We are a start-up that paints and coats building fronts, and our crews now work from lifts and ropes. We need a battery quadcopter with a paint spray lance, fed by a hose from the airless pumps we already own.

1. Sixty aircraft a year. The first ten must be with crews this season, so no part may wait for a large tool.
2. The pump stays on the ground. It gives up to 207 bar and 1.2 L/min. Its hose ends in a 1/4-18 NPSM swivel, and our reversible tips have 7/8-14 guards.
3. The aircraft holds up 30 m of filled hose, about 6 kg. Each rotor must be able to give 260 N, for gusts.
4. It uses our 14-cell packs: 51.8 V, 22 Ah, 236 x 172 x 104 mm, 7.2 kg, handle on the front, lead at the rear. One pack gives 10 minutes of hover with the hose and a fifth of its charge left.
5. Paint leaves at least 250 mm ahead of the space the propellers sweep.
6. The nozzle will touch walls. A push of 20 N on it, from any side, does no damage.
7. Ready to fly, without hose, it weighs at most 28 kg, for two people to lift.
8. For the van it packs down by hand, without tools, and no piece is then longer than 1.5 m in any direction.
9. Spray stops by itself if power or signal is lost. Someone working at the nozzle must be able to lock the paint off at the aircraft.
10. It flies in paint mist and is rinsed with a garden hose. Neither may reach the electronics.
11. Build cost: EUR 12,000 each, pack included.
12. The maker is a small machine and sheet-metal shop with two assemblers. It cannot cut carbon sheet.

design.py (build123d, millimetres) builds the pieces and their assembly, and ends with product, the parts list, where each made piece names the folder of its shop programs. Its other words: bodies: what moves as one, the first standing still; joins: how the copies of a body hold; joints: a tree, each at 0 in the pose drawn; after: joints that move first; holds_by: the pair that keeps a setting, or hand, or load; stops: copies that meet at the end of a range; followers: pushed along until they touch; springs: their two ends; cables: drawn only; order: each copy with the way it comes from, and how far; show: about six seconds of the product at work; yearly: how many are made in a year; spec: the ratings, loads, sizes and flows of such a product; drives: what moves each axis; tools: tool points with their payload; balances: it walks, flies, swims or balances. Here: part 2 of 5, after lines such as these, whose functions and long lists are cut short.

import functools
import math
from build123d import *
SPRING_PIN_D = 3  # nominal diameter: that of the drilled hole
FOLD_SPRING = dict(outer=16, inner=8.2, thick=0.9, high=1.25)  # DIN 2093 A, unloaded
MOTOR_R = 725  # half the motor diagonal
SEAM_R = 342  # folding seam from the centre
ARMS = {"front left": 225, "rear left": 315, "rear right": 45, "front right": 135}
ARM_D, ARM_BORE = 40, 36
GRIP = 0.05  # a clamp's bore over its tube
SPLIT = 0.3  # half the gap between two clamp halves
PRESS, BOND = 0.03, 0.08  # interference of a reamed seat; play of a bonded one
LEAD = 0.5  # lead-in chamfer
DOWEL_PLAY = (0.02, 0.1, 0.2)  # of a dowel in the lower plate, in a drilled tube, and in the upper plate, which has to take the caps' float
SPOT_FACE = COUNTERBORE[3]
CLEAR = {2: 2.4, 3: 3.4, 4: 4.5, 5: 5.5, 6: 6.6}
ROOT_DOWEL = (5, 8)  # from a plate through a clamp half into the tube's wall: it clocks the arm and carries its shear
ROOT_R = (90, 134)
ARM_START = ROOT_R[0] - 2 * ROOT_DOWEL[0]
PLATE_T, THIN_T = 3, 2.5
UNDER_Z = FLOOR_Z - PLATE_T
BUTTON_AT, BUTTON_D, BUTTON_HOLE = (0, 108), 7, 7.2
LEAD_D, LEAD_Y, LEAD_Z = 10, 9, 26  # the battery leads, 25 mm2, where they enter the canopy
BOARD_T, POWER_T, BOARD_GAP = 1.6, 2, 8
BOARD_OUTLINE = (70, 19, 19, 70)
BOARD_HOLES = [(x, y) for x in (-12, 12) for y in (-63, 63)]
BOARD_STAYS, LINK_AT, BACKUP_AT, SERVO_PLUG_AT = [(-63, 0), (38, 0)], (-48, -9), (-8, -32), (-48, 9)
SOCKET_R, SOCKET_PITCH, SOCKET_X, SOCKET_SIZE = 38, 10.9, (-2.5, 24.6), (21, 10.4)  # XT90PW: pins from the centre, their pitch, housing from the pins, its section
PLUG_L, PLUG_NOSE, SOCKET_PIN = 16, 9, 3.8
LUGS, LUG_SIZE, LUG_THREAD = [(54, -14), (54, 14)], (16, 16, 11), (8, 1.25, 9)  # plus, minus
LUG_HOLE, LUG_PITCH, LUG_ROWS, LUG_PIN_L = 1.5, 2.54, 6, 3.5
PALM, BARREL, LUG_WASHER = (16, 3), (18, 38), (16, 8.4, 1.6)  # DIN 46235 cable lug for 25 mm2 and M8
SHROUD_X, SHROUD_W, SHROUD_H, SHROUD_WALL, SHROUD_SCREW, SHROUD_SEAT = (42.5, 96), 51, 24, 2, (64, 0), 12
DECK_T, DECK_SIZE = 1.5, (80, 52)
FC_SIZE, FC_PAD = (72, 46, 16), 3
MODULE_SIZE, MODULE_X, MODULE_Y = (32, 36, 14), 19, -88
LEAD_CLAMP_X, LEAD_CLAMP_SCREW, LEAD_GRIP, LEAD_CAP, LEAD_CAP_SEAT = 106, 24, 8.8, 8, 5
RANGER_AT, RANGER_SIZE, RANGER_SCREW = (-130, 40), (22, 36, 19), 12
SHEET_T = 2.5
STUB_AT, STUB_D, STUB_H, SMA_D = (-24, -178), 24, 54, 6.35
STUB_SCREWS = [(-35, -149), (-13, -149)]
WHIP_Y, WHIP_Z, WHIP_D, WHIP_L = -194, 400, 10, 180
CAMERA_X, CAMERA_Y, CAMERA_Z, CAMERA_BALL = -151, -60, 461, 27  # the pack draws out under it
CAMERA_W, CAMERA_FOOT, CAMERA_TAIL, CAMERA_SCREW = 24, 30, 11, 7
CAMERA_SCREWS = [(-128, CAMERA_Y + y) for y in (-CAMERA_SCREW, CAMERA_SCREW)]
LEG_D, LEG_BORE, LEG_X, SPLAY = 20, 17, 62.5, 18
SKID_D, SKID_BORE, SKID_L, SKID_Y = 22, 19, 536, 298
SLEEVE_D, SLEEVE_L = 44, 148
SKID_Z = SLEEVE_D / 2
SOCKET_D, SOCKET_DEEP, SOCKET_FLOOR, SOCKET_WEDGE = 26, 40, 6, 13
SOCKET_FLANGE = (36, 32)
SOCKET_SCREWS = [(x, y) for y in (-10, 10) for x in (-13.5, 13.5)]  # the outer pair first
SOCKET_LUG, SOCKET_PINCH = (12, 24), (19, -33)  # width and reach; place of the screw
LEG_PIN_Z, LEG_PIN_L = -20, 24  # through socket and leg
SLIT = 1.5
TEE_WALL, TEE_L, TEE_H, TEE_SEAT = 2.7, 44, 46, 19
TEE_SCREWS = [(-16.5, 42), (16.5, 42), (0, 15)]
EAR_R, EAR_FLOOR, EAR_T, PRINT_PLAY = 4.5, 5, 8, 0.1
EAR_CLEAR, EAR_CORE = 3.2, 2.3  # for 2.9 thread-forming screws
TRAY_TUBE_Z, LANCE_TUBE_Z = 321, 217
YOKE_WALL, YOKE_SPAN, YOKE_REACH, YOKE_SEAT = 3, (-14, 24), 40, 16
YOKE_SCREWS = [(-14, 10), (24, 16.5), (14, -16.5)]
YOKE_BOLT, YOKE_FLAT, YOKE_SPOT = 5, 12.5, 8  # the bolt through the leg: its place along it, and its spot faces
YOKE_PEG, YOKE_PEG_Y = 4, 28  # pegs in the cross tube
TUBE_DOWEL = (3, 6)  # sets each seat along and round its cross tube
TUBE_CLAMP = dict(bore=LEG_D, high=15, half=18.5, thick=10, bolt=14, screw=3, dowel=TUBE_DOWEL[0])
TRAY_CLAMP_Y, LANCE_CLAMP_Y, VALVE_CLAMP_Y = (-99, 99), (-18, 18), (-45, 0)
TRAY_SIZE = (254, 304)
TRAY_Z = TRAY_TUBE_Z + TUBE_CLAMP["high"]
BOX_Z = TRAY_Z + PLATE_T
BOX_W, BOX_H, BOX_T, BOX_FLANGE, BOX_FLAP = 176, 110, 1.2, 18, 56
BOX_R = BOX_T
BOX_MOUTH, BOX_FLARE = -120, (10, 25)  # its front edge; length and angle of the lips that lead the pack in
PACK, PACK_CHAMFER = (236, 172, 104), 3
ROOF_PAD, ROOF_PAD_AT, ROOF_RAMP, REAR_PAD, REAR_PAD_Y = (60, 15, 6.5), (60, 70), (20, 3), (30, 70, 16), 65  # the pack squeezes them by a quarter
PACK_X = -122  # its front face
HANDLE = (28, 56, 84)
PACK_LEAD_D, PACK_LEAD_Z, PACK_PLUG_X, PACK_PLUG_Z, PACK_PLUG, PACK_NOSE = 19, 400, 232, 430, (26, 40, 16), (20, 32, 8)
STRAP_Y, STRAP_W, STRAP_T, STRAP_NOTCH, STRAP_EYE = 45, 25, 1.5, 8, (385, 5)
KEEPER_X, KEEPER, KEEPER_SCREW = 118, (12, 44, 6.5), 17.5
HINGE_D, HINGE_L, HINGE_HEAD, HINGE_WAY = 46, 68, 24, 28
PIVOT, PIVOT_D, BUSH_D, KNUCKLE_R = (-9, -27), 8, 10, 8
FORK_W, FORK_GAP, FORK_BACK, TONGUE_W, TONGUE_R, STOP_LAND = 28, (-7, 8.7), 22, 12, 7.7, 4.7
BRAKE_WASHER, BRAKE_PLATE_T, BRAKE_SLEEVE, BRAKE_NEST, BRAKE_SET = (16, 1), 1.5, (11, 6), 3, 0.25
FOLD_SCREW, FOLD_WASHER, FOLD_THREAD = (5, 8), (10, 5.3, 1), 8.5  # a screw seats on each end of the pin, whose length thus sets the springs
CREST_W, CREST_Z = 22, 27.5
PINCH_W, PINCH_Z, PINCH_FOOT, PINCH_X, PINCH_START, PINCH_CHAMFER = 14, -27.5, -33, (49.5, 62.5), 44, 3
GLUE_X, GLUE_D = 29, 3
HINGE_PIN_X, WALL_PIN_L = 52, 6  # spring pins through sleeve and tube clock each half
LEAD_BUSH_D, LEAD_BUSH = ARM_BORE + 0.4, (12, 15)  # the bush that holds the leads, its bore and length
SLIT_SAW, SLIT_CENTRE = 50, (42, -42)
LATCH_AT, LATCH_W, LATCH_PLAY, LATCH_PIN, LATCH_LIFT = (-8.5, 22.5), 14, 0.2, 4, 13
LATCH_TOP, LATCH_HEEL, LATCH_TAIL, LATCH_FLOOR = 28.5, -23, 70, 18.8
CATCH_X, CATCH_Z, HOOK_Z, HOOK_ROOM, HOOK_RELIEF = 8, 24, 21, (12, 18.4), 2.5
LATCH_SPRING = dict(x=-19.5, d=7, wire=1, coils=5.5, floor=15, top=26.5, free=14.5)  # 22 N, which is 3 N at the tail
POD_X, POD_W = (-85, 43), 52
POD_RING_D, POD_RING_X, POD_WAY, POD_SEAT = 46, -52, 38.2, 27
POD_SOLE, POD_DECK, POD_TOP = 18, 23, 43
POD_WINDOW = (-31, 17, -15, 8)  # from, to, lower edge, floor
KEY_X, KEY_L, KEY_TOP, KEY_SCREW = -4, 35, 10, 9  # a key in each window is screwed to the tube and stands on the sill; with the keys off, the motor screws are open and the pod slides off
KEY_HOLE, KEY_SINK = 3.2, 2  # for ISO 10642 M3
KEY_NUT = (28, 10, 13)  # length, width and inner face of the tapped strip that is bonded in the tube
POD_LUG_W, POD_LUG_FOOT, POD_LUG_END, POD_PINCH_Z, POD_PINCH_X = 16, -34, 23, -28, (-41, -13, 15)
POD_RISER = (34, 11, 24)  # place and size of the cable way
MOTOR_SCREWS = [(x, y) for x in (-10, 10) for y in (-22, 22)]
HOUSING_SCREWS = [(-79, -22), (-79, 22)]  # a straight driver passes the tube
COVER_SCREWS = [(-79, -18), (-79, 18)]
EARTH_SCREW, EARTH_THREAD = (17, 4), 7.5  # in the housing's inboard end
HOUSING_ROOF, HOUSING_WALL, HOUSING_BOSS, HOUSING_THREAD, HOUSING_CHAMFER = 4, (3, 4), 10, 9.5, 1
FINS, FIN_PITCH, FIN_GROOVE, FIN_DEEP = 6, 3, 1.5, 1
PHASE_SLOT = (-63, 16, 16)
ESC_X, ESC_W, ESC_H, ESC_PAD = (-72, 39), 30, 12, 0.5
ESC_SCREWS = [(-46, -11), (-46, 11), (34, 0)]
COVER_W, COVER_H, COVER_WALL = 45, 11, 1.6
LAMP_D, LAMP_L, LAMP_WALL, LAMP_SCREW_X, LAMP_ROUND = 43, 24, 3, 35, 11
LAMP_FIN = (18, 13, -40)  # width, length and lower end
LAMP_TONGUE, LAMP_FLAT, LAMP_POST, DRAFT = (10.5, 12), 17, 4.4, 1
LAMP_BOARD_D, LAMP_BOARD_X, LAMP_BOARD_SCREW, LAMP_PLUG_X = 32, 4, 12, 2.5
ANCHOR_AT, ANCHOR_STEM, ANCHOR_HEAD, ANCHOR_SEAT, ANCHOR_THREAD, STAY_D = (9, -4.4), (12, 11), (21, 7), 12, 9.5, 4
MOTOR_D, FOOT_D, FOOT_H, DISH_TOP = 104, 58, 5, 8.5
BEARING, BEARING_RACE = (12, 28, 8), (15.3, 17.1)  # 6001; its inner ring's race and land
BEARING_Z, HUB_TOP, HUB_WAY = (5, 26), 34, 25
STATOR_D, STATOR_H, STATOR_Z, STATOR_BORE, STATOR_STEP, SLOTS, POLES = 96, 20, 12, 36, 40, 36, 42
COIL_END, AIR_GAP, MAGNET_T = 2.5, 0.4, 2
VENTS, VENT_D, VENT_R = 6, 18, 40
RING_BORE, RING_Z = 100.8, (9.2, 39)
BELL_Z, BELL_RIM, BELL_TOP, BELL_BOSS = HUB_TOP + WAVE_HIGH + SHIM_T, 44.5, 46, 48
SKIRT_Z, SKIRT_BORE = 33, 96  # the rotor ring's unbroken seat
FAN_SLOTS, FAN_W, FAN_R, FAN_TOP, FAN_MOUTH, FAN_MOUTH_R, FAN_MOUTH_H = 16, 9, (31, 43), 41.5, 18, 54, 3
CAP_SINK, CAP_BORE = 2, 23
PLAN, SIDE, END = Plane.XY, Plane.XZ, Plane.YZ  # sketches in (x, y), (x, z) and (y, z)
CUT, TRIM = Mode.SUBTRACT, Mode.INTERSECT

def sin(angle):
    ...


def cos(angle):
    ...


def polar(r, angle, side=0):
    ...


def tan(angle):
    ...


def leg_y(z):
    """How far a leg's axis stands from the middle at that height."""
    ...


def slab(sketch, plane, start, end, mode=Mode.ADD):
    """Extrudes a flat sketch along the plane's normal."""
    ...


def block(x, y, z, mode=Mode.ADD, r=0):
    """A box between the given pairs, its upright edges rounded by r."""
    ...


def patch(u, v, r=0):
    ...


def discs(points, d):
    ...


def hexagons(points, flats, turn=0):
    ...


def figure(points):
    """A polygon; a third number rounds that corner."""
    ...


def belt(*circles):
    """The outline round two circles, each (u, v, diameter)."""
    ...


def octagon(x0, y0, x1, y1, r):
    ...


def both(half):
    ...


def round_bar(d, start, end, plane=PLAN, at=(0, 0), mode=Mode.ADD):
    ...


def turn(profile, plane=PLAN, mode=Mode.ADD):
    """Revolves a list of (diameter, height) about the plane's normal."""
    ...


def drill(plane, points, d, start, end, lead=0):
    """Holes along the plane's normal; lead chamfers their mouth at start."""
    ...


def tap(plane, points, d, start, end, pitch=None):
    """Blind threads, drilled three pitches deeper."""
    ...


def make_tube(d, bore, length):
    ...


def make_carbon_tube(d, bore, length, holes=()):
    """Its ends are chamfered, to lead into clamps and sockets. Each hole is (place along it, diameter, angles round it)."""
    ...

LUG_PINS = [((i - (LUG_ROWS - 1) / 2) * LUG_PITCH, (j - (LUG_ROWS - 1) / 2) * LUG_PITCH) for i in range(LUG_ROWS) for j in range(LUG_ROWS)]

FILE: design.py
def make_power_board():  # coated on both sides once it is soldered, its terminals' faces and its sockets masked
    with BuildPart() as board:
        slab(octagon(*BOARD_OUTLINE, 2), PLAN, 0, POWER_T)
        drill(PLAN, [*BOARD_HOLES, *BOARD_STAYS, SHROUD_SCREW], 3.2, 0, POWER_T)
        drill(PLAN, [polar(SOCKET_R, angle, side) for angle in ARMS.values() for side in both(SOCKET_PITCH / 2)], SOCKET_PIN, 0, POWER_T)
        drill(PLAN, [(x + u, y + v) for x, y in LUGS for u, v in LUG_PINS], LUG_HOLE, 0, POWER_T)
    return board.part


def make_arm_socket():
    """XT90 lying on the board; its mouth looks along +x."""
    width, high = SOCKET_SIZE
    with BuildPart() as socket:
        slab(figure([(-width / 2, 0), (width / 2 - 2.5, 0), (width / 2, 2.5), (width / 2, high - 2.5), (width / 2 - 2.5, high), (-width / 2, high)]), END, *SOCKET_X)
        slab(plug_nose(), END, SOCKET_X[1] - PLUG_NOSE, SOCKET_X[1], CUT)
    return socket.part


def plug_nose(tight=0):
    half, high = (SOCKET_SIZE[0] + tight) / 2 - 1.2, SOCKET_SIZE[1] - 1.2
    return figure([(-half, 1.2), (half - 2, 1.2), (half, 3.2), (half, high - 2), (half - 2, high), (-half, high)])  # the bevels key it


def make_arm_plug():
    with BuildPart() as plug:
        slab(patch(both(SOCKET_SIZE[0] / 2), (0, SOCKET_SIZE[1]), 2), END, 0, PLUG_L)
        slab(plug_nose(PRESS), END, -PLUG_NOSE, 0)
    return plug.part


def make_power_lug():
    """A screw terminal that is pressed into the board; its square pins, 1.6 across their corners, are drawn round."""
    (length, width, high), (d, _, deep) = LUG_SIZE, LUG_THREAD
    with BuildPart() as lug:
        block(both(length / 2), both(width / 2), (0, high), r=1)
        slab(discs(LUG_PINS, LUG_HOLE + PRESS), PLAN, -LUG_PIN_L, 0)
        drill(PLAN, [(0, 0)], d, high, high - deep)
    return lug.part


def make_cable_lug():
    """Its palm lies on z = 0, and its barrel is crimped on a lead that leaves along +x."""
    (wide, thick), (start, end) = PALM, BARREL
    with BuildPart() as lug:
        slab(belt((0, 0, wide), (start, 0, LEAD_D - 2)), PLAN, 0, thick)
        round_bar(LEAD_D, start - 4, end, END, (0, LEAD_D / 2 - 0.2))
        drill(END, [(0, LEAD_D / 2 - 0.2)], LEAD_D - 3, end, start + 4)
        drill(PLAN, [(0, 0)], LUG_WASHER[1], 0, thick)
    return lug.part


def make_terminal_cover():
    """Stands on the board, with a cell for each terminal; the leads leave at its open end."""
    (x0, x1), half, wall = SHROUD_X, SHROUD_W / 2, SHROUD_WALL
    with BuildPart() as cover:
        block(SHROUD_X, both(half), (0, SHROUD_H), r=wall)
        for side in (-1, 1):
            block((x0 + wall, x1 + 5), (side * wall / 2, side * (half - wall)), (0, SHROUD_H - wall), CUT, 1)
        round_bar(SPOT_FACE + 2 * wall, 0, SHROUD_H, at=SHROUD_SCREW)
        drill(PLAN, [SHROUD_SCREW], CLEAR[3], 0, SHROUD_H)
        drill(PLAN, [SHROUD_SCREW], SPOT_FACE, SHROUD_SEAT, SHROUD_H)
    return cover.part


def deck_outline():
    with BuildSketch() as outline:
        add(patch(both(DECK_SIZE[0] / 2), both(DECK_SIZE[1] / 2)))
        add(patch(both(BOARD_HOLES[-1][0] + 6), both(BOARD_HOLES[-1][1] + 6)))
        fillet(outline.vertices(), 5)
    return outline.sketch


def make_deck():
    with BuildPart() as deck:
        slab(deck_outline(), PLAN, 0, DECK_T)
        drill(PLAN, BOARD_HOLES, CLEAR[3], 0, DECK_T)
    return deck.part


def make_module(length, width, height, ports):
    """A cased unit with rows of sockets in its ends and sides."""
    with BuildPart() as case:
        block(both(length / 2), both(width / 2), (0, height), r=3)
        chamfer(case.edges().group_by(Axis.Z)[-1], 1)
        for x, y in ports:
            block((x - 1.5, x + 1.5) if abs(x) == length / 2 else (x - 4, x + 4), (y - 4, y + 4) if abs(x) == length / 2 else (y - 1.5, y + 1.5), (height / 2 - 2.2, height / 2 + 2.2), CUT)
    return case.part


def make_flight_controller():
    length, width, _ = FC_SIZE
    return make_module(*FC_SIZE, [(x, y) for x in both(length / 2) for y in (-15, -5, 5, 15)] + [(x, y) for x in (-MODULE_X, 0, MODULE_X) for y in both(width / 2)])


def make_receiver():
    return make_module(*MODULE_SIZE, [(0, y) for y in both(MODULE_SIZE[1] / 2)] + [(-MODULE_SIZE[0] / 2, 0)])


def lead_jaw(start, end):
    """Half of the clamp that squeezes the battery leads' silicone; they lie on z = 0."""
    block(both(5), both(LEAD_CLAMP_SCREW + 5), (start, end), r=3)
    drill(END, [(y, 0) for _, y in LUGS], LEAD_GRIP, -5, 5)
    drill(PLAN, [(0, y) for y in both(LEAD_CLAMP_SCREW)], CLEAR[3], start, end)


def make_lead_saddle():
    with BuildPart() as saddle:
        lead_jaw(-LEAD_Z, 0)
        slab(patch(both(LEAD_CLAMP_SCREW - 5), (-LEAD_Z - 5, -LEAD_CAP), 4), END, -5, 5, CUT)
    return saddle.part


def make_lead_clamp():
    with BuildPart() as clamp:
        lead_jaw(0, LEAD_CAP)
        drill(PLAN, [(0, y) for y in both(LEAD_CLAMP_SCREW)], SPOT_FACE, LEAD_CAP_SEAT, LEAD_CAP)
    return clamp.part


def make_arming_button():
    with BuildPart() as button:
        turn([(0, -15), (BUTTON_D - 1, -15), (BUTTON_D, -14), (BUTTON_D, 0), (10, 0), (10, 2), (5, 2), (5, 6), (0, 6)])
    return button.part


def make_button_nut():
    with BuildPart() as nut:
        slab(hexagons([(0, 0)], 10), PLAN, 0, 2)
        drill(PLAN, [(0, 0)], BUTTON_D, 0, 2)
    return nut.part


def make_rangefinder():
    length, width, high = RANGER_SIZE
    with BuildPart() as case:
        block(both(length / 2), both(width / 2), (-high, 0), r=3)
        drill(END, [(y, -high / 2) for y in (-8, 8)], 12, -length / 2, 1.5 - length / 2)
        drill(PLAN, [(0, y) for y in both(RANGER_SCREW)], 3, 0, -7)
    return case.part


def make_camera():
    """Tilt mount and ball head; its back lies on x = 0."""
    with BuildPart() as camera:
        block((-13, 0), both(CAMERA_W / 2), (-11, 11), r=2)
        round_bar(8, -16, -12, END)
        slab(discs([(-27, 0)], CAMERA_BALL), SIDE, -14, 14)
        fillet(camera.edges().filter_by(GeomType.CIRCLE).filter_by(lambda e: abs(e.radius - CAMERA_BALL / 2) < 0.01 and abs(e.arc_center.Y) > 13), 5)
        round_bar(12, -41, -30, END)
        drill(END, [(0, 0)], 8, -41, -40.6)
        drill(END, [(y, 0) for y in both(CAMERA_SCREW)], 3, 0, -7)
    return camera.part


CAMERA_DROP = UNDER_Z - CAMERA_Z


def make_camera_bracket():
    """Its corner is the origin."""
    with BuildPart() as bracket:
        slab(figure([(0, 0, 2 * SHEET_T), (0, -CAMERA_DROP - CAMERA_TAIL), (SHEET_T, -CAMERA_DROP - CAMERA_TAIL), (SHEET_T, -SHEET_T, SHEET_T), (CAMERA_FOOT, -SHEET_T), (CAMERA_FOOT, 0)]), SIDE, *both(CAMERA_W / 2))
        drill(PLAN, [(x - CAMERA_X, y - CAMERA_Y) for x, y in CAMERA_SCREWS], CLEAR[3], -SHEET_T, 0)
        drill(END, [(y, -CAMERA_DROP) for y in both(CAMERA_SCREW)], CLEAR[3], 0, SHEET_T)
    return bracket.part


STUB_HOLES = [(x - STUB_AT[0], y - STUB_AT[1]) for x, y in STUB_SCREWS]


def antenna_bracket_outline():
    x, y = STUB_HOLES[1]
    return figure([(-STUB_D / 2, -STUB_D / 2, 10), (STUB_D / 2, -STUB_D / 2, 10), (x + 6, y + 6, 4), (-x - 6, y + 6, 4)])


def make_antenna_bracket():
    with BuildPart() as bracket:
        slab(antenna_bracket_outline(), PLAN, 0, SHEET_T)
        drill(PLAN, STUB_HOLES, CLEAR[3], 0, SHEET_T)
        drill(PLAN, [(0, 0)], CLEAR[6], 0, SHEET_T)
    return bracket.part


def make_stub_antenna():
    with BuildPart() as antenna:
        turn([(0, -10), (SMA_D, -10), (SMA_D, 0), (STUB_D + 1, 0), (STUB_D + 1, 8), (STUB_D, 9), (STUB_D - 1, STUB_H, 2), (0, STUB_H)])  # 1/4-36 SMA stud
    return antenna.part


def make_whip_antenna():
    with BuildPart() as antenna:
        turn([(0, 0), (WHIP_D, 0), (WHIP_D, WHIP_L - 8), (WHIP_D + 1.5, WHIP_L - 7), (WHIP_D + 1.5, WHIP_L, 3), (0, WHIP_L)])
    return antenna.part


WHIP_OFF = WHIP_Y + leg_y(WHIP_Z)
LEG_PLANE = Plane.XY.rotated((-SPLAY, 0, 0))  # its normal runs up a left leg


def make_antenna_clip():
    """The origin lies on the leg's axis, level with the antenna's foot."""
    with BuildPart() as clip:
        round_bar(LEG_D + 4, -7, 9, LEG_PLANE)
        round_bar(WHIP_D + 4, -2, 14, at=(0, WHIP_OFF))
        block(both(4), (WHIP_OFF, -8), (-2, 10))
        drill(LEG_PLANE, [(0, 0)], LEG_D + 2 * PRINT_PLAY, -20, 20)
        drill(PLAN, [(0, WHIP_OFF)], WHIP_D + 2 * PRINT_PLAY, 14, 0, LEAD)
        drill(END, [(WHIP_OFF, 4)], 4, -WHIP_D, 0)
    return clip.part


# ================================================================ landing gear
def socket_outline():
    return ribbed_ring(SOCKET_D, [SOCKET_LUG], 5.5)


def socket_flange():
    (x, y), (lug, reach) = [size / 2 for size in SOCKET_FLANGE], SOCKET_LUG
    right = [(x, -y, 3), (x, y, 3), (lug / 2, y, 5.5), (lug / 2, reach)]
    return figure(right + [(-p[0], *p[1:]) for p in right[::-1]])


SOCKET_FACE = Plane.XY.rotated((SPLAY, 0, 0))  # lies on the lower plate
SOCKET_SLIT = (40, (28.5, -33))  # saw, and where its centre stops
SOCKET_THREAD = (6, 8)  # depth of the outer and the inner threads


def make_leg_socket():
    """The leg runs down -z, and +y looks inboard."""
    saw, (y, z) = SOCKET_SLIT
    with BuildPart() as socket:
        slab(socket_flange(), PLAN, -SOCKET_WEDGE, 10)
        slab(socket_outline(), PLAN, -SOCKET_DEEP, -SOCKET_WEDGE)
        split(bisect_by=SOCKET_FACE, keep=Keep.BOTTOM)
        drill(PLAN, [(0, 0)], LEG_D + GRIP, -SOCKET_DEEP, -SOCKET_FLOOR, LEAD)
        tap(SOCKET_FACE, SOCKET_SCREWS[:2], 4, 0, -SOCKET_THREAD[0])
        tap(SOCKET_FACE, SOCKET_SCREWS[2:], 4, 0, -SOCKET_THREAD[1])
        slab(belt((y, z, saw), (y, z - saw, saw)), END, *both(SLIT / 2), CUT)
        drill(END, [SOCKET_PINCH], CLEAR[4], 0, SOCKET_LUG[0] / 2)
        drill(END, [SOCKET_PINCH], 4, -SOCKET_LUG[0] / 2, 0)
        drill(END, [(0, LEG_PIN_Z)], SPRING_PIN_D, *both(SOCKET_D / 2))
    return socket.part


def screw_ears(plane, points, way=1):
    """Counterbored holes in one half of a printed clamp; the screws form their threads in the other."""
    drill(plane, points, EAR_CLEAR, 0, way * 20)
    drill(plane, points, SPOT_FACE, way * EAR_FLOOR, way * 20)


def tee_shell():
    """The skid lies along x and the leg along z; this half lies toward -y."""
    round_bar(SKID_D + 2 * TEE_WALL, *both(TEE_L / 2), END)
    round_bar(LEG_D + 2 * TEE_WALL, 0, TEE_H)
    leg, top = LEG_D / 2 + TEE_WALL - 0.5, SKID_D / 2 + TEE_WALL - 0.5
    slab(figure([(-TEE_L / 2, 0), (TEE_L / 2, 0), (TEE_L / 2, top), (leg, top, 9), (leg, TEE_H - 8), (-leg, TEE_H - 8), (-leg, top, 9), (-TEE_L / 2, top)]), SIDE, 0, 3)
    slab(belt((*TEE_SCREWS[0], 2 * EAR_R), (*TEE_SCREWS[1], 2 * EAR_R)), SIDE, 0, EAR_T)
    block(both(TEE_L), (-SPLIT, 30), (-30, 60), CUT)
    drill(END, [(0, 0)], SKID_D + PRINT_PLAY, *both(TEE_L / 2))
    drill(PLAN, [(0, 0)], LEG_D + PRINT_PLAY, TEE_SEAT, TEE_H + 5)


def make_outer_tee():
    with BuildPart() as tee:
        tee_shell()
        screw_ears(SIDE, TEE_SCREWS)
    return tee.part


def make_inner_tee():
    with BuildPart() as tee:
        tee_shell()
        drill(SIDE, TEE_SCREWS, EAR_CORE, SPLIT, 20, 0.4)
    return tee.part


YOKE_BOLT_AT = polar(YOKE_BOLT, 90 - SPLAY)


def yoke_shell(way):
    """Joins a cross tube, along +y, to a left leg; this half lies toward +x or -x."""
    round_bar(LEG_D + 2 * YOKE_WALL + 1, *YOKE_SPAN, LEG_PLANE)
    round_bar(LEG_D + 2 * YOKE_WALL, -YOKE_REACH, 0, SIDE)
    for (y, z), root in zip(YOKE_SCREWS, ((0, 6), (12, 6), (8, -5))):
        slab(belt((y, z, 2 * EAR_R), (*root, 3 * EAR_R)), END, 0, way * EAR_T)
    block((-30 * way, SPLIT * way), (-40, 60), (-40, 40), CUT)
    drill(LEG_PLANE, [(0, 0)], LEG_D + PRINT_PLAY, -40, 40)
    drill(SIDE, [(0, 0)], LEG_D + PRINT_PLAY, -YOKE_REACH, -YOKE_SEAT)
    round_bar(YOKE_PEG, way * LEG_BORE / 2, way * (LEG_D + YOKE_WALL) / 2, END, (YOKE_PEG_Y, 0))
    drill(END, [YOKE_BOLT_AT], EAR_CLEAR, 0, way * LEG_D)
    drill(END, [YOKE_BOLT_AT], YOKE_SPOT, way * YOKE_FLAT, way * LEG_D)


def make_leg_clamp_a():
    with BuildPart() as clamp:
        yoke_shell(1)
        drill(END, YOKE_SCREWS, EAR_CORE, SPLIT, 20, 0.4)
    return clamp.part


def make_leg_clamp_b():
    with BuildPart() as clamp:
        yoke_shell(-1)
        screw_ears(END, YOKE_SCREWS, -1)
    return clamp.part


LEG_L = (UNDER_Z - SKID_Z) / cos(SPLAY) - SOCKET_FLOOR - TEE_SEAT
ACROSS, UPRIGHT = (0, 180), (90, 270)  # holes through both walls of a tube


def make_leg():
    bolts = [((z - SKID_Z) / cos(SPLAY) + YOKE_BOLT - TEE_SEAT, EAR_CLEAR, ACROSS) for z in (TRAY_TUBE_Z, LANCE_TUBE_Z)]
    return make_carbon_tube(LEG_D, LEG_BORE, LEG_L, [*bolts, (LEG_L + SOCKET_FLOOR + LEG_PIN_Z, SPRING_PIN_D, ACROSS)])


def cross_tube(z):
    return 2 * (leg_y(z) - YOKE_SEAT)


def make_cross_tube(z, above, below=()):
    """Drilled for the pegs at its ends, and for the dowels of the seats above and below it."""
    length, peg = cross_tube(z), YOKE_PEG_Y - YOKE_SEAT
    dowels = [(length / 2 + y, TUBE_DOWEL[0] + DOWEL_PLAY[1], [angle]) for places, angle in ((above, 270), (below, 90)) for y in places]
    return make_carbon_tube(LEG_D, LEG_BORE, length, [*[(end, YOKE_PEG + 2 * PRINT_PLAY, ACROSS) for end in (peg, length - peg)], *dowels])


def make_skid_sleeve():
    return make_tube(SLEEVE_D, SKID_D, SLEEVE_L)


# ================================================================ battery
def clamp_bolts(places):
    return [(x + u, y) for x in both(LEG_X) for y in places for u in both(TUBE_CLAMP["bolt"])]


STRAP_SIDES = (STRAP_Y - STRAP_W / 2, STRAP_Y + STRAP_W / 2)
NOTCH_X = STRAP_NOTCH - TRAY_SIZE[0] / 2
KEEPER_SCREWS = [(KEEPER_X, STRAP_Y + y) for y in both(KEEPER_SCREW)]


def tray_outline():
    """The notch lets the strap bear on the pack."""
    with BuildSketch() as outline:
        add(patch(both(TRAY_SIZE[0] / 2), both(TRAY_SIZE[1] / 2), 6))
        add(patch((-TRAY_SIZE[0], NOTCH_X), (STRAP_SIDES[0] - 4, STRAP_SIDES[1] + 4), 3.5), mode=CUT)
    return outline.sketch


def tray_windows():
    with BuildSketch() as windows, GridLocations(70, 0, 3, 1):
        RectangleRounded(56, 110, 12)
    return windows.sketch


def make_battery_tray():
    with BuildPart() as tray:
        slab(tray_outline(), PLAN, 0, PLATE_T)
        slab(tray_windows(), PLAN, 0, PLATE_T, CUT)
        drill(PLAN, clamp_bolts(TRAY_CLAMP_Y), CLEAR[3], 0, PLATE_T)
    return tray.part


BOX_FLAP_Z = (8, BOX_H - 8)
BOX_SETBACK = BOX_T + BOX_R  # roof and sides end where the flaps' bend begins


def box_lip(side):
    """Seen from above: it bends outward at the mouth."""
    (length, angle), half, t, r = BOX_FLARE, BOX_W / 2, BOX_T, BOX_R
    outer, inner = (r * tan(angle / 2), (r + t) * tan(angle / 2))
    tip = (BOX_MOUTH - outer - (length + outer) * cos(angle), half + (length + outer) * sin(angle))
    points = [(BOX_MOUTH + 2, half), (BOX_MOUTH - outer, half, r), tip, (tip[0] - t * sin(angle), tip[1] - t * cos(angle)), (BOX_MOUTH - inner, half - t, r + t), (BOX_MOUTH + 2, half - t)]
    return figure([(p[0], side * p[1], *p[2:]) for p in points])


def make_battery_box():
    """A hood on two flanges. The pack slides in at the front, against a flap on each side of its lead."""
    half, t, r, rear = BOX_W / 2, BOX_T, BOX_R, TRAY_SIZE[0] / 2
    with BuildPart() as box:
        right = [(half, BOX_H, r + t), (half, t, r), (half + BOX_FLANGE, t), (half + BOX_FLANGE, 0), (half - t, 0, r + t), (half - t, BOX_H - t, r)]
        slab(figure(right + [(-p[0], *p[1:]) for p in right[::-1]]), END, BOX_MOUTH, rear - BOX_SETBACK)
        for s in (-1, 1):
            flap = [(rear - 2 * BOX_SETBACK, s * half), (rear, s * half, r + t), (rear, s * (half - BOX_FLAP)), (rear - t, s * (half - BOX_FLAP)), (rear - t, s * (half - t), r), (rear - 2 * BOX_SETBACK, s * (half - t))]
            slab(figure(flap), PLAN, *BOX_FLAP_Z)
            slab(box_lip(s), PLAN, *BOX_FLAP_Z)
        drill(PLAN, clamp_bolts(TRAY_CLAMP_Y), CLEAR[3], 0, t)
        drill(PLAN, KEEPER_SCREWS, EAR_CLEAR, BOX_H - t, BOX_H)
    return box.part


def make_roof_pad():
    """It hangs from z = 0, with a ramp toward the mouth."""
    (length, width, high), (ramp, thin) = ROOF_PAD, ROOF_RAMP
    with BuildPart() as pad:
        slab(figure([(-length / 2, 0), (-length / 2, -thin), (ramp - length / 2, -high), (length / 2, -high), (length / 2, 0)]), SIDE, *both(width / 2))
    return pad.part


def make_battery_strap():
    """Drawn tight round tray, box and the pack's front; its end goes through the eye and is pressed back on itself."""
    rear, top, (eye_z, eye) = TRAY_SIZE[0] / 2, BOX_Z + BOX_H, STRAP_EYE
    loop = figure([(NOTCH_X, TRAY_Z), (rear, TRAY_Z), (rear, BOX_Z + BOX_FLAP_Z[1]), (rear - BOX_SETBACK, top), (BOX_MOUTH, top), (PACK_X, BOX_Z + PACK[2]), (PACK_X, BOX_Z)])
    with BuildSketch() as band:
        offset(loop, STRAP_T)
        add(patch((PACK_X - 2 * STRAP_T, PACK_X - STRAP_T / 2), (eye_z, BOX_Z + PACK[2])))
        add(loop, mode=CUT)
    with BuildPart() as strap:
        slab(band.sketch, SIDE, -STRAP_SIDES[1], -STRAP_SIDES[0])
        round_bar(eye, -STRAP_SIDES[1] - 2, 2 - STRAP_SIDES[0], SIDE, (PACK_X - eye / 2 - 0.2, eye_z))
    return strap.part


def make_strap_keeper():
    """A bridge on the roof's rear edge, which keeps the opened strap on the aircraft."""
    length, width, high = KEEPER
    with BuildPart() as keeper:
        block(both(length / 2), both(width / 2), (0, high), r=2)
        chamfer(keeper.edges().group_by(Axis.Z)[-1], 1)
        block(both(length), both(STRAP_W / 2 + 0.5), (0, STRAP_T + 1), CUT)
        drill(PLAN, [(0, y) for y in both(KEEPER_SCREW)], EAR_CORE, 0, high, 0.4)
    return keeper.part


def make_battery():
    """Cased pack with its handle, sleeved lead and socket; the origin lies under its front face."""
    length, width, high = PACK
    x, z, top = PACK_PLUG_X - PACK_X, PACK_LEAD_Z - BOX_Z, PACK_PLUG_Z - BOX_Z
    with BuildPart() as pack:
        slab(patch(both(width / 2), (0, high), 4), END, 0, length)
        chamfer(pack.edges().group_by(Axis.X)[-1], PACK_CHAMFER)
        slab(patch(both(HANDLE[1] / 2 - 4), (11, HANDLE[2] + 3), 4), END, -HANDLE[0], 0)
        slab(patch(both(HANDLE[1] / 2), (7, HANDLE[2] + 7), 6), END, -HANDLE[0], 14 - HANDLE[0])
        block((-HANDLE[0] + 8, -4), both(HANDLE[1] / 2 - 8), (22, HANDLE[2] - 8), CUT)
        block((-HANDLE[0], -4), (-HANDLE[1] / 2 + 8, -6), (22, HANDLE[2] - 8), CUT)
        with BuildLine():
            FilletPolyline((length, 0, z), (x, 0, z), (x, 0, top - 8), radius=18)
        sweep(Plane.YZ.offset(length) * discs([(0, z)], PACK_LEAD_D))
        block((x - PACK_PLUG[0] / 2, x + PACK_PLUG[0] / 2), both(PACK_PLUG[1] / 2), (top - PACK_PLUG[2], top), r=4)
        block((x - PACK_NOSE[0] / 2, x + PACK_NOSE[0] / 2), both(PACK_NOSE[1] / 2), (top - PACK_NOSE[2], top), CUT, 3)
    return pack.part


def make_battery_plug():
    with BuildPart() as plug:
        block(both(PACK_PLUG[0] / 2), both(PACK_PLUG[1] / 2), (0, PACK_PLUG[2] - 3), r=4)
        block(both((PACK_NOSE[0] + PRESS) / 2), both(PACK_NOSE[1] / 2), (-PACK_NOSE[2], 0), r=3)
    return plug.part


# ================================================================ folding hinge
def ribbed_ring(d, ribs, r):
    """A ring with ribs, each (width, height of its end), blended in by r."""
    with BuildSketch() as section:
        Circle(d / 2)
        for width, end in ribs:
            add(patch(both(width / 2), (0, end)))
        fillet(section.vertices().filter_by(lambda v: abs(math.hypot(v.X, v.Y) - d / 2) < 0.01 and abs(v.Y) > 1), r)
    return section.sketch


def sleeve_section():
    return ribbed_ring(HINGE_D, [(PINCH_W, PINCH_FOOT)], 5.5)

def head_section(width):
    return ribbed_ring(HINGE_D, [(CREST_W, CREST_Z), (width, PIVOT[1] - KNUCKLE_R)], 5.5)


def hinge_waste(way):
    """What is cut from under a half, seen from the side; way is -1 for the inner half."""
    px, pz, low, r = *PIVOT, -45, HINGE_D / 2
    lug = [(way * PINCH_START, low), (way * PINCH_START, -r, 5.5)]
    if way < 0:
        return figure([*lug, (-HINGE_HEAD, -r, 5.5), (px - 5, pz - KNUCKLE_R, KNUCKLE_R), (px + KNUCKLE_R, pz - KNUCKLE_R, KNUCKLE_R), (px + KNUCKLE_R, pz + 8), (4, pz + 8), (4, low)])
    land = [(px - KNUCKLE_R, pz - TONGUE_R + z) for z in (0, STOP_LAND)]  # folded, it lies flat on the fork's roof
    return figure([*lug, (HINGE_HEAD, -r, 5.5), (px + 2, pz - TONGUE_R, 12), *land, (px - TONGUE_R, pz - 1), (px - TONGUE_R, pz + TONGUE_R, TONGUE_R), (px + 1, pz + TONGUE_R), (px + 1, pz + 9), (-22, pz + 9), (-22, low)])


def hinge_sleeve(way, width):
    """What both halves share: the tube's socket, slit and pinch screws, and the way for the leads."""
    end, head, (saw_x, saw_z) = way * HINGE_L, way * HINGE_HEAD, SLIT_CENTRE
    screws = [(way * x, PINCH_Z) for x in PINCH_X]
    slab(sleeve_section(), END, head, end)
    slab(head_section(width), END, 0, head)
    if way > 0:
        block((PIVOT[0] - KNUCKLE_R - 1, 0), both(TONGUE_W / 2), (PIVOT[1] - KNUCKLE_R, PIVOT[1] + TONGUE_R))
    slab(hinge_waste(way), SIDE, *both(HINGE_D / 2), CUT)
    for x, inward in ((way * PINCH_START, way), (end, -way)):  # the lug's corners
        slab(figure([(x, PINCH_FOOT), (x + inward * PINCH_CHAMFER, PINCH_FOOT), (x, PINCH_FOOT + PINCH_CHAMFER)]), SIDE, *both(PINCH_W), CUT)
    drill(END, [(0, 0)], ARM_D + GRIP, end, head, LEAD)
    drill(END, [(0, 0)], HINGE_WAY, 0, head, 1)
    slab(belt((way * saw_x, saw_z, SLIT_SAW), (way * (saw_x + 60), saw_z, SLIT_SAW)), SIDE, *both(SLIT / 2), CUT)
    drill(SIDE, screws, 3, 0, 20)
    drill(SIDE, screws, CLEAR[3], -20, 0)
    drill(SIDE, screws, SPOT_FACE, -20, -PINCH_W / 2)
    drill(SIDE, [(way * GLUE_X, 0)], GLUE_D, *both(HINGE_D / 2))
    drill(SIDE, [(way * HINGE_PIN_X, 0)], SPRING_PIN_D, *both(HINGE_D / 2))


def fork_gap():
    return patch((-FORK_BACK, 10), FORK_GAP, 3.2)


def latch_slots(way):
    """What is cut into the crest of a half: (sketch, height of its floor)."""
    slot = both((LATCH_W + LATCH_PLAY) / 2)
    if way < 0:
        return [(patch((-HINGE_HEAD - 8, 10), slot), HINGE_D / 2), (patch((LATCH_SPRING["x"], 10), slot, 2.2), LATCH_FLOOR)]
    return [(patch((-5, HINGE_HEAD + 5), slot), CATCH_Z), (patch((CATCH_X + 4, HINGE_HEAD + 8), slot), HINGE_D / 2), (patch((CATCH_X, CATCH_X + HOOK_ROOM[0]), both(HOOK_ROOM[1] / 2), 2.1), HOOK_Z - 0.5)]


SPRING_POCKET = LATCH_SPRING["d"] + 0.5


def make_inner_hinge():
    with BuildPart() as hinge:
        hinge_sleeve(-1, FORK_W)
        slab(fork_gap(), PLAN, -45, PIVOT[1] + KNUCKLE_R, CUT)
        drill(SIDE, [PIVOT], PIVOT_D, *both(HINGE_D / 2))
        drill(SIDE, [PIVOT], BRAKE_SLEEVE[0], -HINGE_D / 2, 0)
        for sketch, floor in latch_slots(-1):
            slab(sketch, PLAN, floor, CREST_Z, CUT)
        drill(PLAN, [(LATCH_SPRING["x"], 0)], SPRING_POCKET, LATCH_SPRING["floor"], CREST_Z)
        drill(SIDE, [LATCH_AT], LATCH_PIN - PRESS, *both(HINGE_D / 2))
    return hinge.part


def make_outer_hinge():
    with BuildPart() as hinge:
        hinge_sleeve(1, TONGUE_W)
        drill(SIDE, [PIVOT], BUSH_D, *both(TONGUE_W / 2), 0.3)
        for sketch, floor in latch_slots(1):
            slab(sketch, PLAN, floor, CREST_Z, CUT)
    return hinge.part


SLEEVE_FIT, SLEEVE_BORE = BRAKE_SLEEVE[0] - PRESS, PIVOT_D + 0.02
WASHER_Y = TONGUE_W / 2 + BRAKE_WASHER[1]  # the friction washers' outer faces
SLEEVE_Y = WASHER_Y + BRAKE_PLATE_T
NEST_H = (BRAKE_NEST - 1) * FOLD_SPRING["thick"] + FOLD_SPRING["high"] - BRAKE_SET
NESTS_Y = SLEEVE_Y + BRAKE_SLEEVE[1] + NEST_H  # where the two nests meet
FOLD_PIN_D, FOLD_PIN_L = PIVOT_D - 0.02, FORK_W / 2 + NESTS_Y + NEST_H  # f7


def make_pressure_sleeve():
    """Slides in the fork's cheek: it carries the pin, and passes the springs' force to the pressure plate."""
    return make_tube(SLEEVE_FIT, SLEEVE_BORE, BRAKE_SLEEVE[1])


def make_pressure_plate():
    """Spreads that force over a friction washer; its straight edge lies under the fork's roof, which keeps it from turning."""
    r = KNUCKLE_R - 0.1
    with BuildPart() as plate:
        round_bar(2 * r, 0, BRAKE_PLATE_T)
        block(both(r), (-r, 0), (0, BRAKE_PLATE_T))
        drill(PLAN, [(0, 0)], FOLD_SPRING["inner"], 0, BRAKE_PLATE_T)
    return plate.part


def fold_pin_profile(stock=0):
    d, lead = FOLD_PIN_D + 2 * stock, 0.3 + stock
    return [(d - 2 * lead, 0), (d, lead), (d, FOLD_PIN_L - lead), (d - 2 * lead, FOLD_PIN_L)]


def make_fold_pin():
    """Hardened: it bears 14 kN, and a push of 100 N on a folded pod gives 5 to 7."""
    with BuildPart() as pin:
        turn([(0, 0), *fold_pin_profile(), (0, FOLD_PIN_L)])
        tap(PLAN, [(0, 0)], FOLD_SCREW[0], 0, FOLD_THREAD)
        tap(PLAN, [(0, 0)], FOLD_SCREW[0], FOLD_PIN_L, FOLD_PIN_L - FOLD_THREAD)
    return pin.part


def make_lead_bush():
    """Rubber, a little larger than the tube's bore; it squeezes the leads' sleeve, so that a fold does not pull on the plugs."""
    return make_tube(LEAD_BUSH_D, *LEAD_BUSH)


INNER_L, OUTER_L = SEAM_R - HINGE_HEAD - ARM_START, MOTOR_R + POD_SEAT - SEAM_R - HINGE_HEAD


def make_inner_tube():
    dowels = [(r - ARM_START, ROOT_DOWEL[0] + DOWEL_PLAY[1], UPRIGHT) for r in ROOT_R]
    return make_carbon_tube(ARM_D, ARM_BORE, INNER_L, [*dowels, (SEAM_R - HINGE_PIN_X - ARM_START, SPRING_PIN_D, ACROSS)])


def make_outer_tube():
    screws = [(OUTER_L - POD_SEAT + KEY_X + x, 3 + DOWEL_PLAY[1], ACROSS) for x in both(KEY_SCREW)]
    return make_carbon_tube(ARM_D, ARM_BORE, OUTER_L, [(HINGE_PIN_X - HINGE_HEAD, SPRING_PIN_D, ACROSS), *screws])


HOOK_FACES = (CATCH_X + LATCH_PLAY, CATCH_Z + LATCH_PLAY)
HOOK_CORNER = tuple(round(face - pin - HOOK_RELIEF / 2 * sin(45), 2) for face, pin in zip(HOOK_FACES, LATCH_AT))  # the relief just reaches the corner


def latch_outline():
    """From its pin. The toe behind the pin ends the lift, and the sole ahead of it is the rest."""
    sole, toe = LATCH_FLOOR - LATCH_AT[1], -5
    toe_z = LATCH_AT[1] + (sole - toe * sin(LATCH_LIFT)) / cos(LATCH_LIFT)
    px, (hook, under), heel = LATCH_AT[0], HOOK_FACES, LATCH_SPRING["top"]
    points = [(LATCH_HEEL, heel), (px + toe - 0.8, heel, 1.6), (px + toe, toe_z), (px, LATCH_FLOOR), (px + 6, LATCH_FLOOR), (px + 8, under, 1.6), (hook, under), (hook, HOOK_Z), (hook + 1.5, HOOK_Z),
              (hook + 8, under, 4), (HINGE_HEAD + 4, HINGE_D / 2 + 0.3), (LATCH_TAIL - 6, HINGE_D / 2 + 0.3), (LATCH_TAIL, HINGE_D / 2 + 1.2), (LATCH_TAIL, HINGE_D / 2 + 2.6), (6, LATCH_TOP, 40), (LATCH_HEEL, LATCH_TOP, 1)]
    return figure([(p[0] - px, p[1] - LATCH_AT[1], *p[2:]) for p in points])


def make_latch():
    with BuildPart() as latch:
        slab(latch_outline(), SIDE, *both(LATCH_W / 2))
        drill(SIDE, [(0, 0)], LATCH_PIN + 0.1, *both(LATCH_W / 2))
        drill(SIDE, [HOOK_CORNER], HOOK_RELIEF, *both(LATCH_W / 2))
    return latch.part


def make_latch_spring():
    spring = LATCH_SPRING
    return make_tube(spring["d"], spring["d"] - 2 * spring["wire"], spring["top"] - spring["floor"])


# ================================================================ pod
def pod_section():
    with BuildSketch() as section:
        Circle(POD_RING_D / 2)
        add(patch(both(POD_W / 2), (POD_SOLE, POD_DECK)))
        add(patch(both(POD_RING_D / 2 - 7), (10, POD_SOLE)))
        add(figure([(-POD_LUG_W / 2, 0), (-POD_LUG_W / 2, POD_LUG_FOOT, 1.5), (POD_LUG_W / 2, POD_LUG_FOOT, 1.5), (POD_LUG_W / 2, 0)]))
        fillet(section.vertices().filter_by(lambda v: abs(abs(v.X) - POD_LUG_W / 2) < 0.01 and -23 < v.Y < -20), 2)
        Circle(POD_WAY / 2, mode=CUT)
    return section.sketch


def pod_waste():
    """Seen from the side: under the deck's overhang, and ahead of the lugs."""
    low, r = POD_LUG_FOOT - 5, POD_RING_D / 2
    return (figure([(POD_X[0] - 5, POD_SOLE), (POD_RING_X, POD_SOLE, 5.5), (POD_RING_X, POD_LUG_FOOT + 4), (POD_RING_X + 9, low), (POD_X[0] - 5, low)]),
            figure([(POD_X[1] + 5, -r), (POD_LUG_END, -r, 5.5), (POD_LUG_END, POD_LUG_FOOT + 4), (POD_LUG_END - 9, low), (POD_X[1] + 5, low)]))


def pod_window():
    return patch(POD_WINDOW[:2], (POD_WINDOW[2], POD_SOLE), 3.2)


def riser():
    x, length, width = POD_RISER
    return patch((x - length / 2, x + length / 2), both(width / 2), 3.5)


LAMP_SPOT = POD_RING_D / 2 - 0.5


def make_pod_clamp():
    screws = [(x, POD_PINCH_Z) for x in POD_PINCH_X]
    with BuildPart() as clamp:
        slab(pod_section(), END, *POD_X)
        for waste in pod_waste():
            slab(waste, SIDE, *both(POD_W), CUT)
        drill(END, [(0, 0)], ARM_D + GRIP, POD_X[0], POD_SEAT)
        for side in (-1, 1):
            slab(pod_window(), SIDE, side * POD_WINDOW[3], side * POD_W, CUT)
            drill(SIDE, [(LAMP_SCREW_X, 0)], SPOT_FACE, side * LAMP_SPOT, side * POD_W)
        slab(riser(), PLAN, 10, POD_DECK, CUT)
        block(POD_X, both(SLIT / 2), (POD_LUG_FOOT, -15), CUT)
        drill(PLAN, MOTOR_SCREWS, CLEAR[4], POD_SOLE, POD_DECK)
        drill(PLAN, HOUSING_SCREWS, CLEAR[3], POD_SOLE, POD_DECK)
        drill(SIDE, screws, 4, 0, POD_W)
        drill(SIDE, screws, CLEAR[4], -POD_W, 0)
        drill(SIDE, [(LAMP_SCREW_X, 0)], 3, *both(POD_W))
        tap(PLAN, [ANCHOR_AT], 3, POD_LUG_FOOT, POD_LUG_FOOT + ANCHOR_THREAD)
    return clamp.part


KEY_SCREWS = [(x, 0) for x in both(KEY_SCREW)]


def key_section():
    with BuildSketch() as section:
        Circle(POD_RING_D / 2)
        Circle(ARM_D / 2, mode=CUT)
        add(patch((0, POD_RING_D), (POD_WINDOW[2] + GRIP, KEY_TOP)), mode=TRIM)
    return section.sketch


def make_pod_key():
    """It lies on the +y side of the tube."""
    with BuildPart() as key:
        slab(key_section(), END, *both(KEY_L / 2))
        drill(SIDE, KEY_SCREWS, KEY_HOLE, -POD_RING_D / 2, 0, KEY_SINK)
    return key.part


def key_nut_section():
    with BuildSketch() as section:
        Circle((ARM_BORE - BOND) / 2)
        add(patch((KEY_NUT[2], ARM_BORE), both(KEY_NUT[1] / 2)), mode=TRIM)
    return section.sketch


def make_key_nut():
    """It lies in the tube, under a key, and is bonded with the key screwed on."""
    with BuildPart() as nut:
        slab(key_nut_section(), END, *both(KEY_NUT[0] / 2))
        drill(SIDE, KEY_SCREWS, 3, -ARM_BORE / 2, 0)
    return nut.part


HOUSING_H = POD_TOP - POD_DECK


def housing_outline():
    return patch(POD_X, both(POD_W / 2), 3)


def housing_room():
    end, side = HOUSING_WALL[0], POD_W / 2 - HOUSING_WALL[1]
    (boss_x, boss_y), pillar = COVER_SCREWS[1], MOTOR_SCREWS[-1]
    near, edge, waist = POD_X[0] + end, boss_x + HOUSING_BOSS / 2, pillar[1] - HOUSING_BOSS / 2
    half = [(POD_X[1] - end, side), (pillar[0] + 10, side), (pillar[0] + 2, waist), (-pillar[0] - 2, waist), (-pillar[0] - 10, side), (edge, side), (edge, boss_y - HOUSING_BOSS / 2), (near, boss_y - HOUSING_BOSS / 2)]
    return figure([(x, y, 3.2) for x, y in half + [(x, -y) for x, y in half[::-1]]])


def phase_slot():
    x, length, width = PHASE_SLOT
    return patch((x - length / 2, x + length / 2), both(width / 2), 3.5)


FIN_Z = [HOUSING_H / 2 + (k - (FINS - 1) / 2) * FIN_PITCH for k in range(FINS)]


def make_controller_housing():
    """Open below, on z = 0."""
    with BuildPart() as housing:
        slab(housing_outline(), PLAN, 0, HOUSING_H)
        chamfer(housing.edges().group_by(Axis.Z)[-1], HOUSING_CHAMFER)
        slab(housing_room(), PLAN, 0, HOUSING_H - HOUSING_ROOF, CUT)
        for side in (-1, 1):
            for z in FIN_Z:
                block((POD_X[0] - 1, POD_X[1] + 1), (side * (POD_W / 2 - FIN_DEEP), side * POD_W), (z - FIN_GROOVE / 2, z + FIN_GROOVE / 2), CUT)
        slab(phase_slot(), PLAN, 0, HOUSING_H, CUT)
        drill(PLAN, [(0, 0)], BEARING[1], HOUSING_H, HOUSING_H - CAP_SINK, 0.3)
        drill(PLAN, MOTOR_SCREWS, CLEAR[4], 0, HOUSING_H)
        tap(PLAN, HOUSING_SCREWS, 3, 0, HOUSING_THREAD)
        tap(PLAN, COVER_SCREWS, 3, HOUSING_H, HOUSING_H - HOUSING_THREAD)
        tap(END, [EARTH_SCREW], 3, POD_X[0], POD_X[0] + EARTH_THREAD)
        drill(PLAN, ESC_SCREWS, CLEAR[3], 0, HOUSING_H)
    return housing.part


def make_speed_controller():
    """It hangs from z = 0: heat spreader, transistors, board, capacitors and the block for its leads."""
    x0, x1 = ESC_X
    with BuildPart() as esc:
        block(ESC_X, both(ESC_W / 2), (-3.5, 0), r=2)
        for x in range(x0 + 16, x1 - 14, 14):
            for y in both(ESC_W / 4):
                block((x, x + 11), (y - 5, y + 5), (-5.5, -3.5))
        block(ESC_X, both(ESC_W / 2), (-7, -5.5), r=2)
        for x in (-60, -35, -10):
            slab(discs([(y, -10.5) for y in (-9, 0, 9)], 8), END, x, x + 20)
        block((x1 - 11, x1), both(ESC_W / 2 - 3), (-ESC_H, -7), r=1)
        drill(PLAN, ESC_SCREWS, 3, 0, -5)
    return esc.part


def make_thermal_pad():
    with BuildPart() as pad:
        block((PHASE_SLOT[0] + PHASE_SLOT[1] / 2, ESC_X[1]), both(ESC_W / 2), (0, ESC_PAD), r=2)
        drill(PLAN, ESC_SCREWS, 4, 0, ESC_PAD)
    return pad.part


COVER_SEAT = 3


def make_wire_cover():
    x0, x1, w = POD_X[0] + 1, -MOTOR_D / 2 + 6, COVER_WALL
    with BuildPart() as cover:
        block((x0, x1), both(COVER_W / 2), (0, COVER_H), r=3)
        chamfer(cover.edges().group_by(Axis.Z)[-1], 1.5)
        block((COVER_SCREWS[0][0] + 5.5, x1 + 5), both(COVER_W / 2 - w), (0, COVER_H - w), CUT, 2)
        block((x0 + w, x1), both(COVER_SCREWS[1][1] - 5.5), (0, COVER_H - w), CUT, 2)
        round_bar(MOTOR_D + 2, 0, COVER_H, mode=CUT)
        drill(PLAN, COVER_SCREWS, CLEAR[3], 0, COVER_H)
        drill(PLAN, COVER_SCREWS, 6.2, COVER_H - COVER_SEAT, COVER_H)
    return cover.part


LAMP_POSTS = [(0, y) for y in both(LAMP_BOARD_SCREW)]
LENS_SCREW, LENS_HOLE = (LAMP_SCREW_X - POD_X[1], 0), 3.2


def drafted(half, start, end, draft=DRAFT):
    """A strip along x, half wide at x = 0, that narrows toward +x."""
    return figure([(x, side * (half - x * tan(draft))) for x, side in ((start, -1), (end, -1), (end, 1), (start, 1))])


def lens_body(inset):
    """Dome and fin: their outside (inset 0), or the room in them."""
    d, top, (width, length, foot) = LAMP_D - 2 * inset, LAMP_L - inset, LAMP_FIN
    roof = LAMP_WALL - inset - LAMP_D / 2
    with BuildPart() as dome:
        turn([(0, 0), (d, 0), (d - 2 * top * tan(DRAFT), top, LAMP_ROUND - inset), (0, top)], END)
        if inset:  # flats, on which the tongues stand
            slab(drafted(LAMP_FLAT, 0, LAMP_L, DRAFT / 2), PLAN, *both(LAMP_D), TRIM)
    with BuildPart() as fin:
        slab(figure([(0, roof), (length - inset, roof - length * tan(DRAFT)), (length - 2 - inset, foot + 7 + 0.6 * inset, 6 - inset), (0, foot + 1.2 * inset)]), SIDE, *both(width / 2))
        slab(drafted(width / 2 - inset, 0, length), PLAN, foot, 0, TRIM)
    return dome.part, fin.part


def lens_moulding():
    """Its axis is x, and it parts on x = 0; two tongues enter the pod clamp."""
    (wide, long), spigot, seat = LAMP_TONGUE, POD_WAY - 0.3, LAMP_BOARD_X + BOARD_T
    with BuildPart() as tongues:
        turn([(0, 0), (spigot, 0), (spigot - 2 * long * tan(DRAFT / 2), -long), (0, -long)], END)
        slab(drafted(LAMP_FLAT, -long, 0, DRAFT / 2), PLAN, *both(LAMP_D), CUT)
        slab(drafted(wide / 2, -long, 0, -DRAFT), SIDE, *both(LAMP_D), TRIM)
    with BuildPart() as lens:
        add(lens_body(0))
        add(lens_body(LAMP_WALL), mode=CUT)
        add(tongues)
        extrude(END.offset(seat) * discs(LAMP_POSTS, LAMP_POST), amount=LAMP_L - LAMP_WALL / 2 - seat, dir=END.z_dir, taper=-DRAFT / 2)
        extrude(END.offset(seat) * discs(LAMP_POSTS, 1.9), amount=6, dir=END.z_dir, taper=DRAFT / 2, mode=CUT)
    return lens.part


def make_lamp_lens():
    with BuildPart() as lens:
        add(lens_moulding())
        drill(SIDE, [LENS_SCREW], LENS_HOLE, *both(LAMP_D))
    return lens.part


def make_lamp_board():  # potted on both faces in clear resin once its lead is soldered on, the seats of its screws and posts masked
    with BuildPart() as board:
        round_bar(LAMP_BOARD_D, 0, BOARD_T)
        drill(PLAN, LAMP_POSTS, 2.4, 0, BOARD_T)
    return board.part


ANCHOR_L = ANCHOR_STEM[1] + ANCHOR_HEAD[1]
ANCHOR_PROFILE = [(ANCHOR_STEM[0] - 2, 0), (ANCHOR_STEM[0], 1), ANCHOR_STEM, (ANCHOR_HEAD[0] - 2, ANCHOR_STEM[1]), (ANCHOR_HEAD[0], ANCHOR_STEM[1] + 1), (ANCHOR_HEAD[0], ANCHOR_L - 1), (ANCHOR_HEAD[0] - 2, ANCHOR_L)]


def make_stay_anchor():
    """A bollard on a screw of its own; z = 0 lies on the lug of a front pod."""
    with BuildPart() as anchor:
        turn([(CLEAR[3], 0), *ANCHOR_PROFILE, (SPOT_FACE, ANCHOR_L), (SPOT_FACE, ANCHOR_SEAT), (CLEAR[3], ANCHOR_SEAT)])
    return anchor.part


# ================================================================ motor
BASE_OUTSIDE = [(FOOT_D - 1, 0), (FOOT_D, 0.5), (FOOT_D, FOOT_H), (MOTOR_D - 2, FOOT_H), (MOTOR_D - 1, FOOT_H + 0.5), (MOTOR_D - 1, DISH_TOP), (STATOR_STEP, DISH_TOP), (STATOR_STEP, STATOR_Z),
                (STATOR_BORE - BOND, STATOR_Z), (STATOR_BORE - BOND, HUB_TOP - 1), (STATOR_BORE - BOND - 1, HUB_TOP)]
BEARING_SEAT = BEARING[1] - 0.02  # N7
BASE_INSIDE = [(BEARING_SEAT + 1, 0), (BEARING_SEAT, 0.5), (BEARING_SEAT, BEARING_Z[0] + BEARING[2]), (HUB_WAY, BEARING_Z[0] + BEARING[2]), (HUB_WAY, BEARING_Z[1]),
               (BEARING_SEAT, BEARING_Z[1]), (BEARING_SEAT, HUB_TOP - 0.5), (BEARING_SEAT + 1, HUB_TOP)]
VENT_AT = [polar(VENT_R, 360 * k / VENTS) for k in range(VENTS)]


def make_motor_base():
    with BuildPart() as base:
        turn(BASE_OUTSIDE + BASE_INSIDE[::-1])
        drill(PLAN, MOTOR_SCREWS, 4, 0, DISH_TOP)
        drill(PLAN, VENT_AT, VENT_D, 0, DISH_TOP)  # the phase leads rise through one of them
    return base.part


CAP_OUTSIDE = [(BEARING[1] - 1.05, -CAP_SINK), (BEARING[1] - 0.05, 0.5 - CAP_SINK), (BEARING[1] - 0.05, BEARING_Z[0] - 0.5), (BEARING[1] - 1.05, BEARING_Z[0])]


def make_bearing_cap():
    """Shuts the lower bearing in, and is the motor's pilot in the housing."""
    with BuildPart() as cap:
        turn([(0, -CAP_SINK), *CAP_OUTSIDE, (CAP_BORE, BEARING_Z[0]), (CAP_BORE, 0), (0, 0)])
    return cap.part


YOKE_D, SHOE_D = 70, STATOR_D - 2.4


def make_stator_core():
    """Lamination stack on a spoked carrier."""
    with BuildPart() as core:
        with BuildSketch():
            Circle(STATOR_D / 2)
            Circle(SHOE_D / 2, mode=CUT)
            with PolarLocations(STATOR_D / 2, SLOTS, 180 / SLOTS):
                Rectangle(4, 1.8, mode=CUT)
            Circle(YOKE_D / 2)
            with PolarLocations((YOKE_D + SHOE_D) / 4, SLOTS):
                Rectangle((SHOE_D - YOKE_D) / 2 + 1, 3)
            with PolarLocations((STATOR_BORE + YOKE_D) / 4 - 1, 9):
                Circle(6, mode=CUT)
            Circle(STATOR_BORE / 2, mode=CUT)
        extrude(amount=STATOR_H)
    return core.part


def make_stator_winding():
    """A coil on each tooth, and the ring that links them."""
    inner, outer = YOKE_D / 2 + 0.3, SHOE_D / 2 - 0.6
    with BuildPart() as winding:
        with BuildSketch(Plane.XY.offset(-COIL_END)), PolarLocations(0, SLOTS):
            Polygon((inner, -2.7), (outer, -3.6), (outer, 3.6), (inner, 2.7), align=None)
        extrude(amount=STATOR_H + 2 * COIL_END)
        with BuildSketch(), PolarLocations((inner + outer) / 2, SLOTS):
            Rectangle(outer - inner + 1, 3)
        extrude(amount=STATOR_H, mode=CUT)
        turn([(YOKE_D - 4, -COIL_END), (YOKE_D + 2, -COIL_END), (YOKE_D + 2, -0.2), (YOKE_D - 4, -0.2)])
    return winding.part


def make_magnet_ring():
    bore = STATOR_D + 2 * AIR_GAP
    with BuildPart() as ring:
        with BuildSketch():
            Circle((RING_BORE - BOND) / 2)
            Circle(bore / 2, mode=CUT)
            with PolarLocations(bore / 2, POLES):
                Rectangle(2 * MAGNET_T - 1, 1.2, mode=CUT)
        extrude(amount=STATOR_H)
    return ring.part


RING_OUTSIDE = [(MOTOR_D - 0.6, RING_Z[0]), (MOTOR_D, RING_Z[0] + 0.3), (MOTOR_D, RING_Z[1] - 0.3), (MOTOR_D - 0.6, RING_Z[1])]
RING_INSIDE = [(RING_BORE - 1, RING_Z[0]), (RING_BORE - 1, STATOR_Z), (RING_BORE, STATOR_Z), (RING_BORE, RING_Z[1] - 0.3), (RING_BORE + 0.6, RING_Z[1])]


def make_rotor_ring():
    with BuildPart() as ring:
        turn(RING_OUTSIDE + RING_INSIDE[::-1])
    return ring.part


BELL_UNDER = [(RING_BORE - 1, SKIRT_Z), (RING_BORE - BOND, SKIRT_Z + 0.5), (RING_BORE - BOND, RING_Z[1]), (MOTOR_D, RING_Z[1]), (MOTOR_D, BELL_RIM - 1.5)]
BELL_OVER = [(MOTOR_D - 4, BELL_RIM), (BELL_BOSS, BELL_TOP)]


def fan_slot():
    return belt(*[(r, 0, FAN_W) for r in FAN_R])
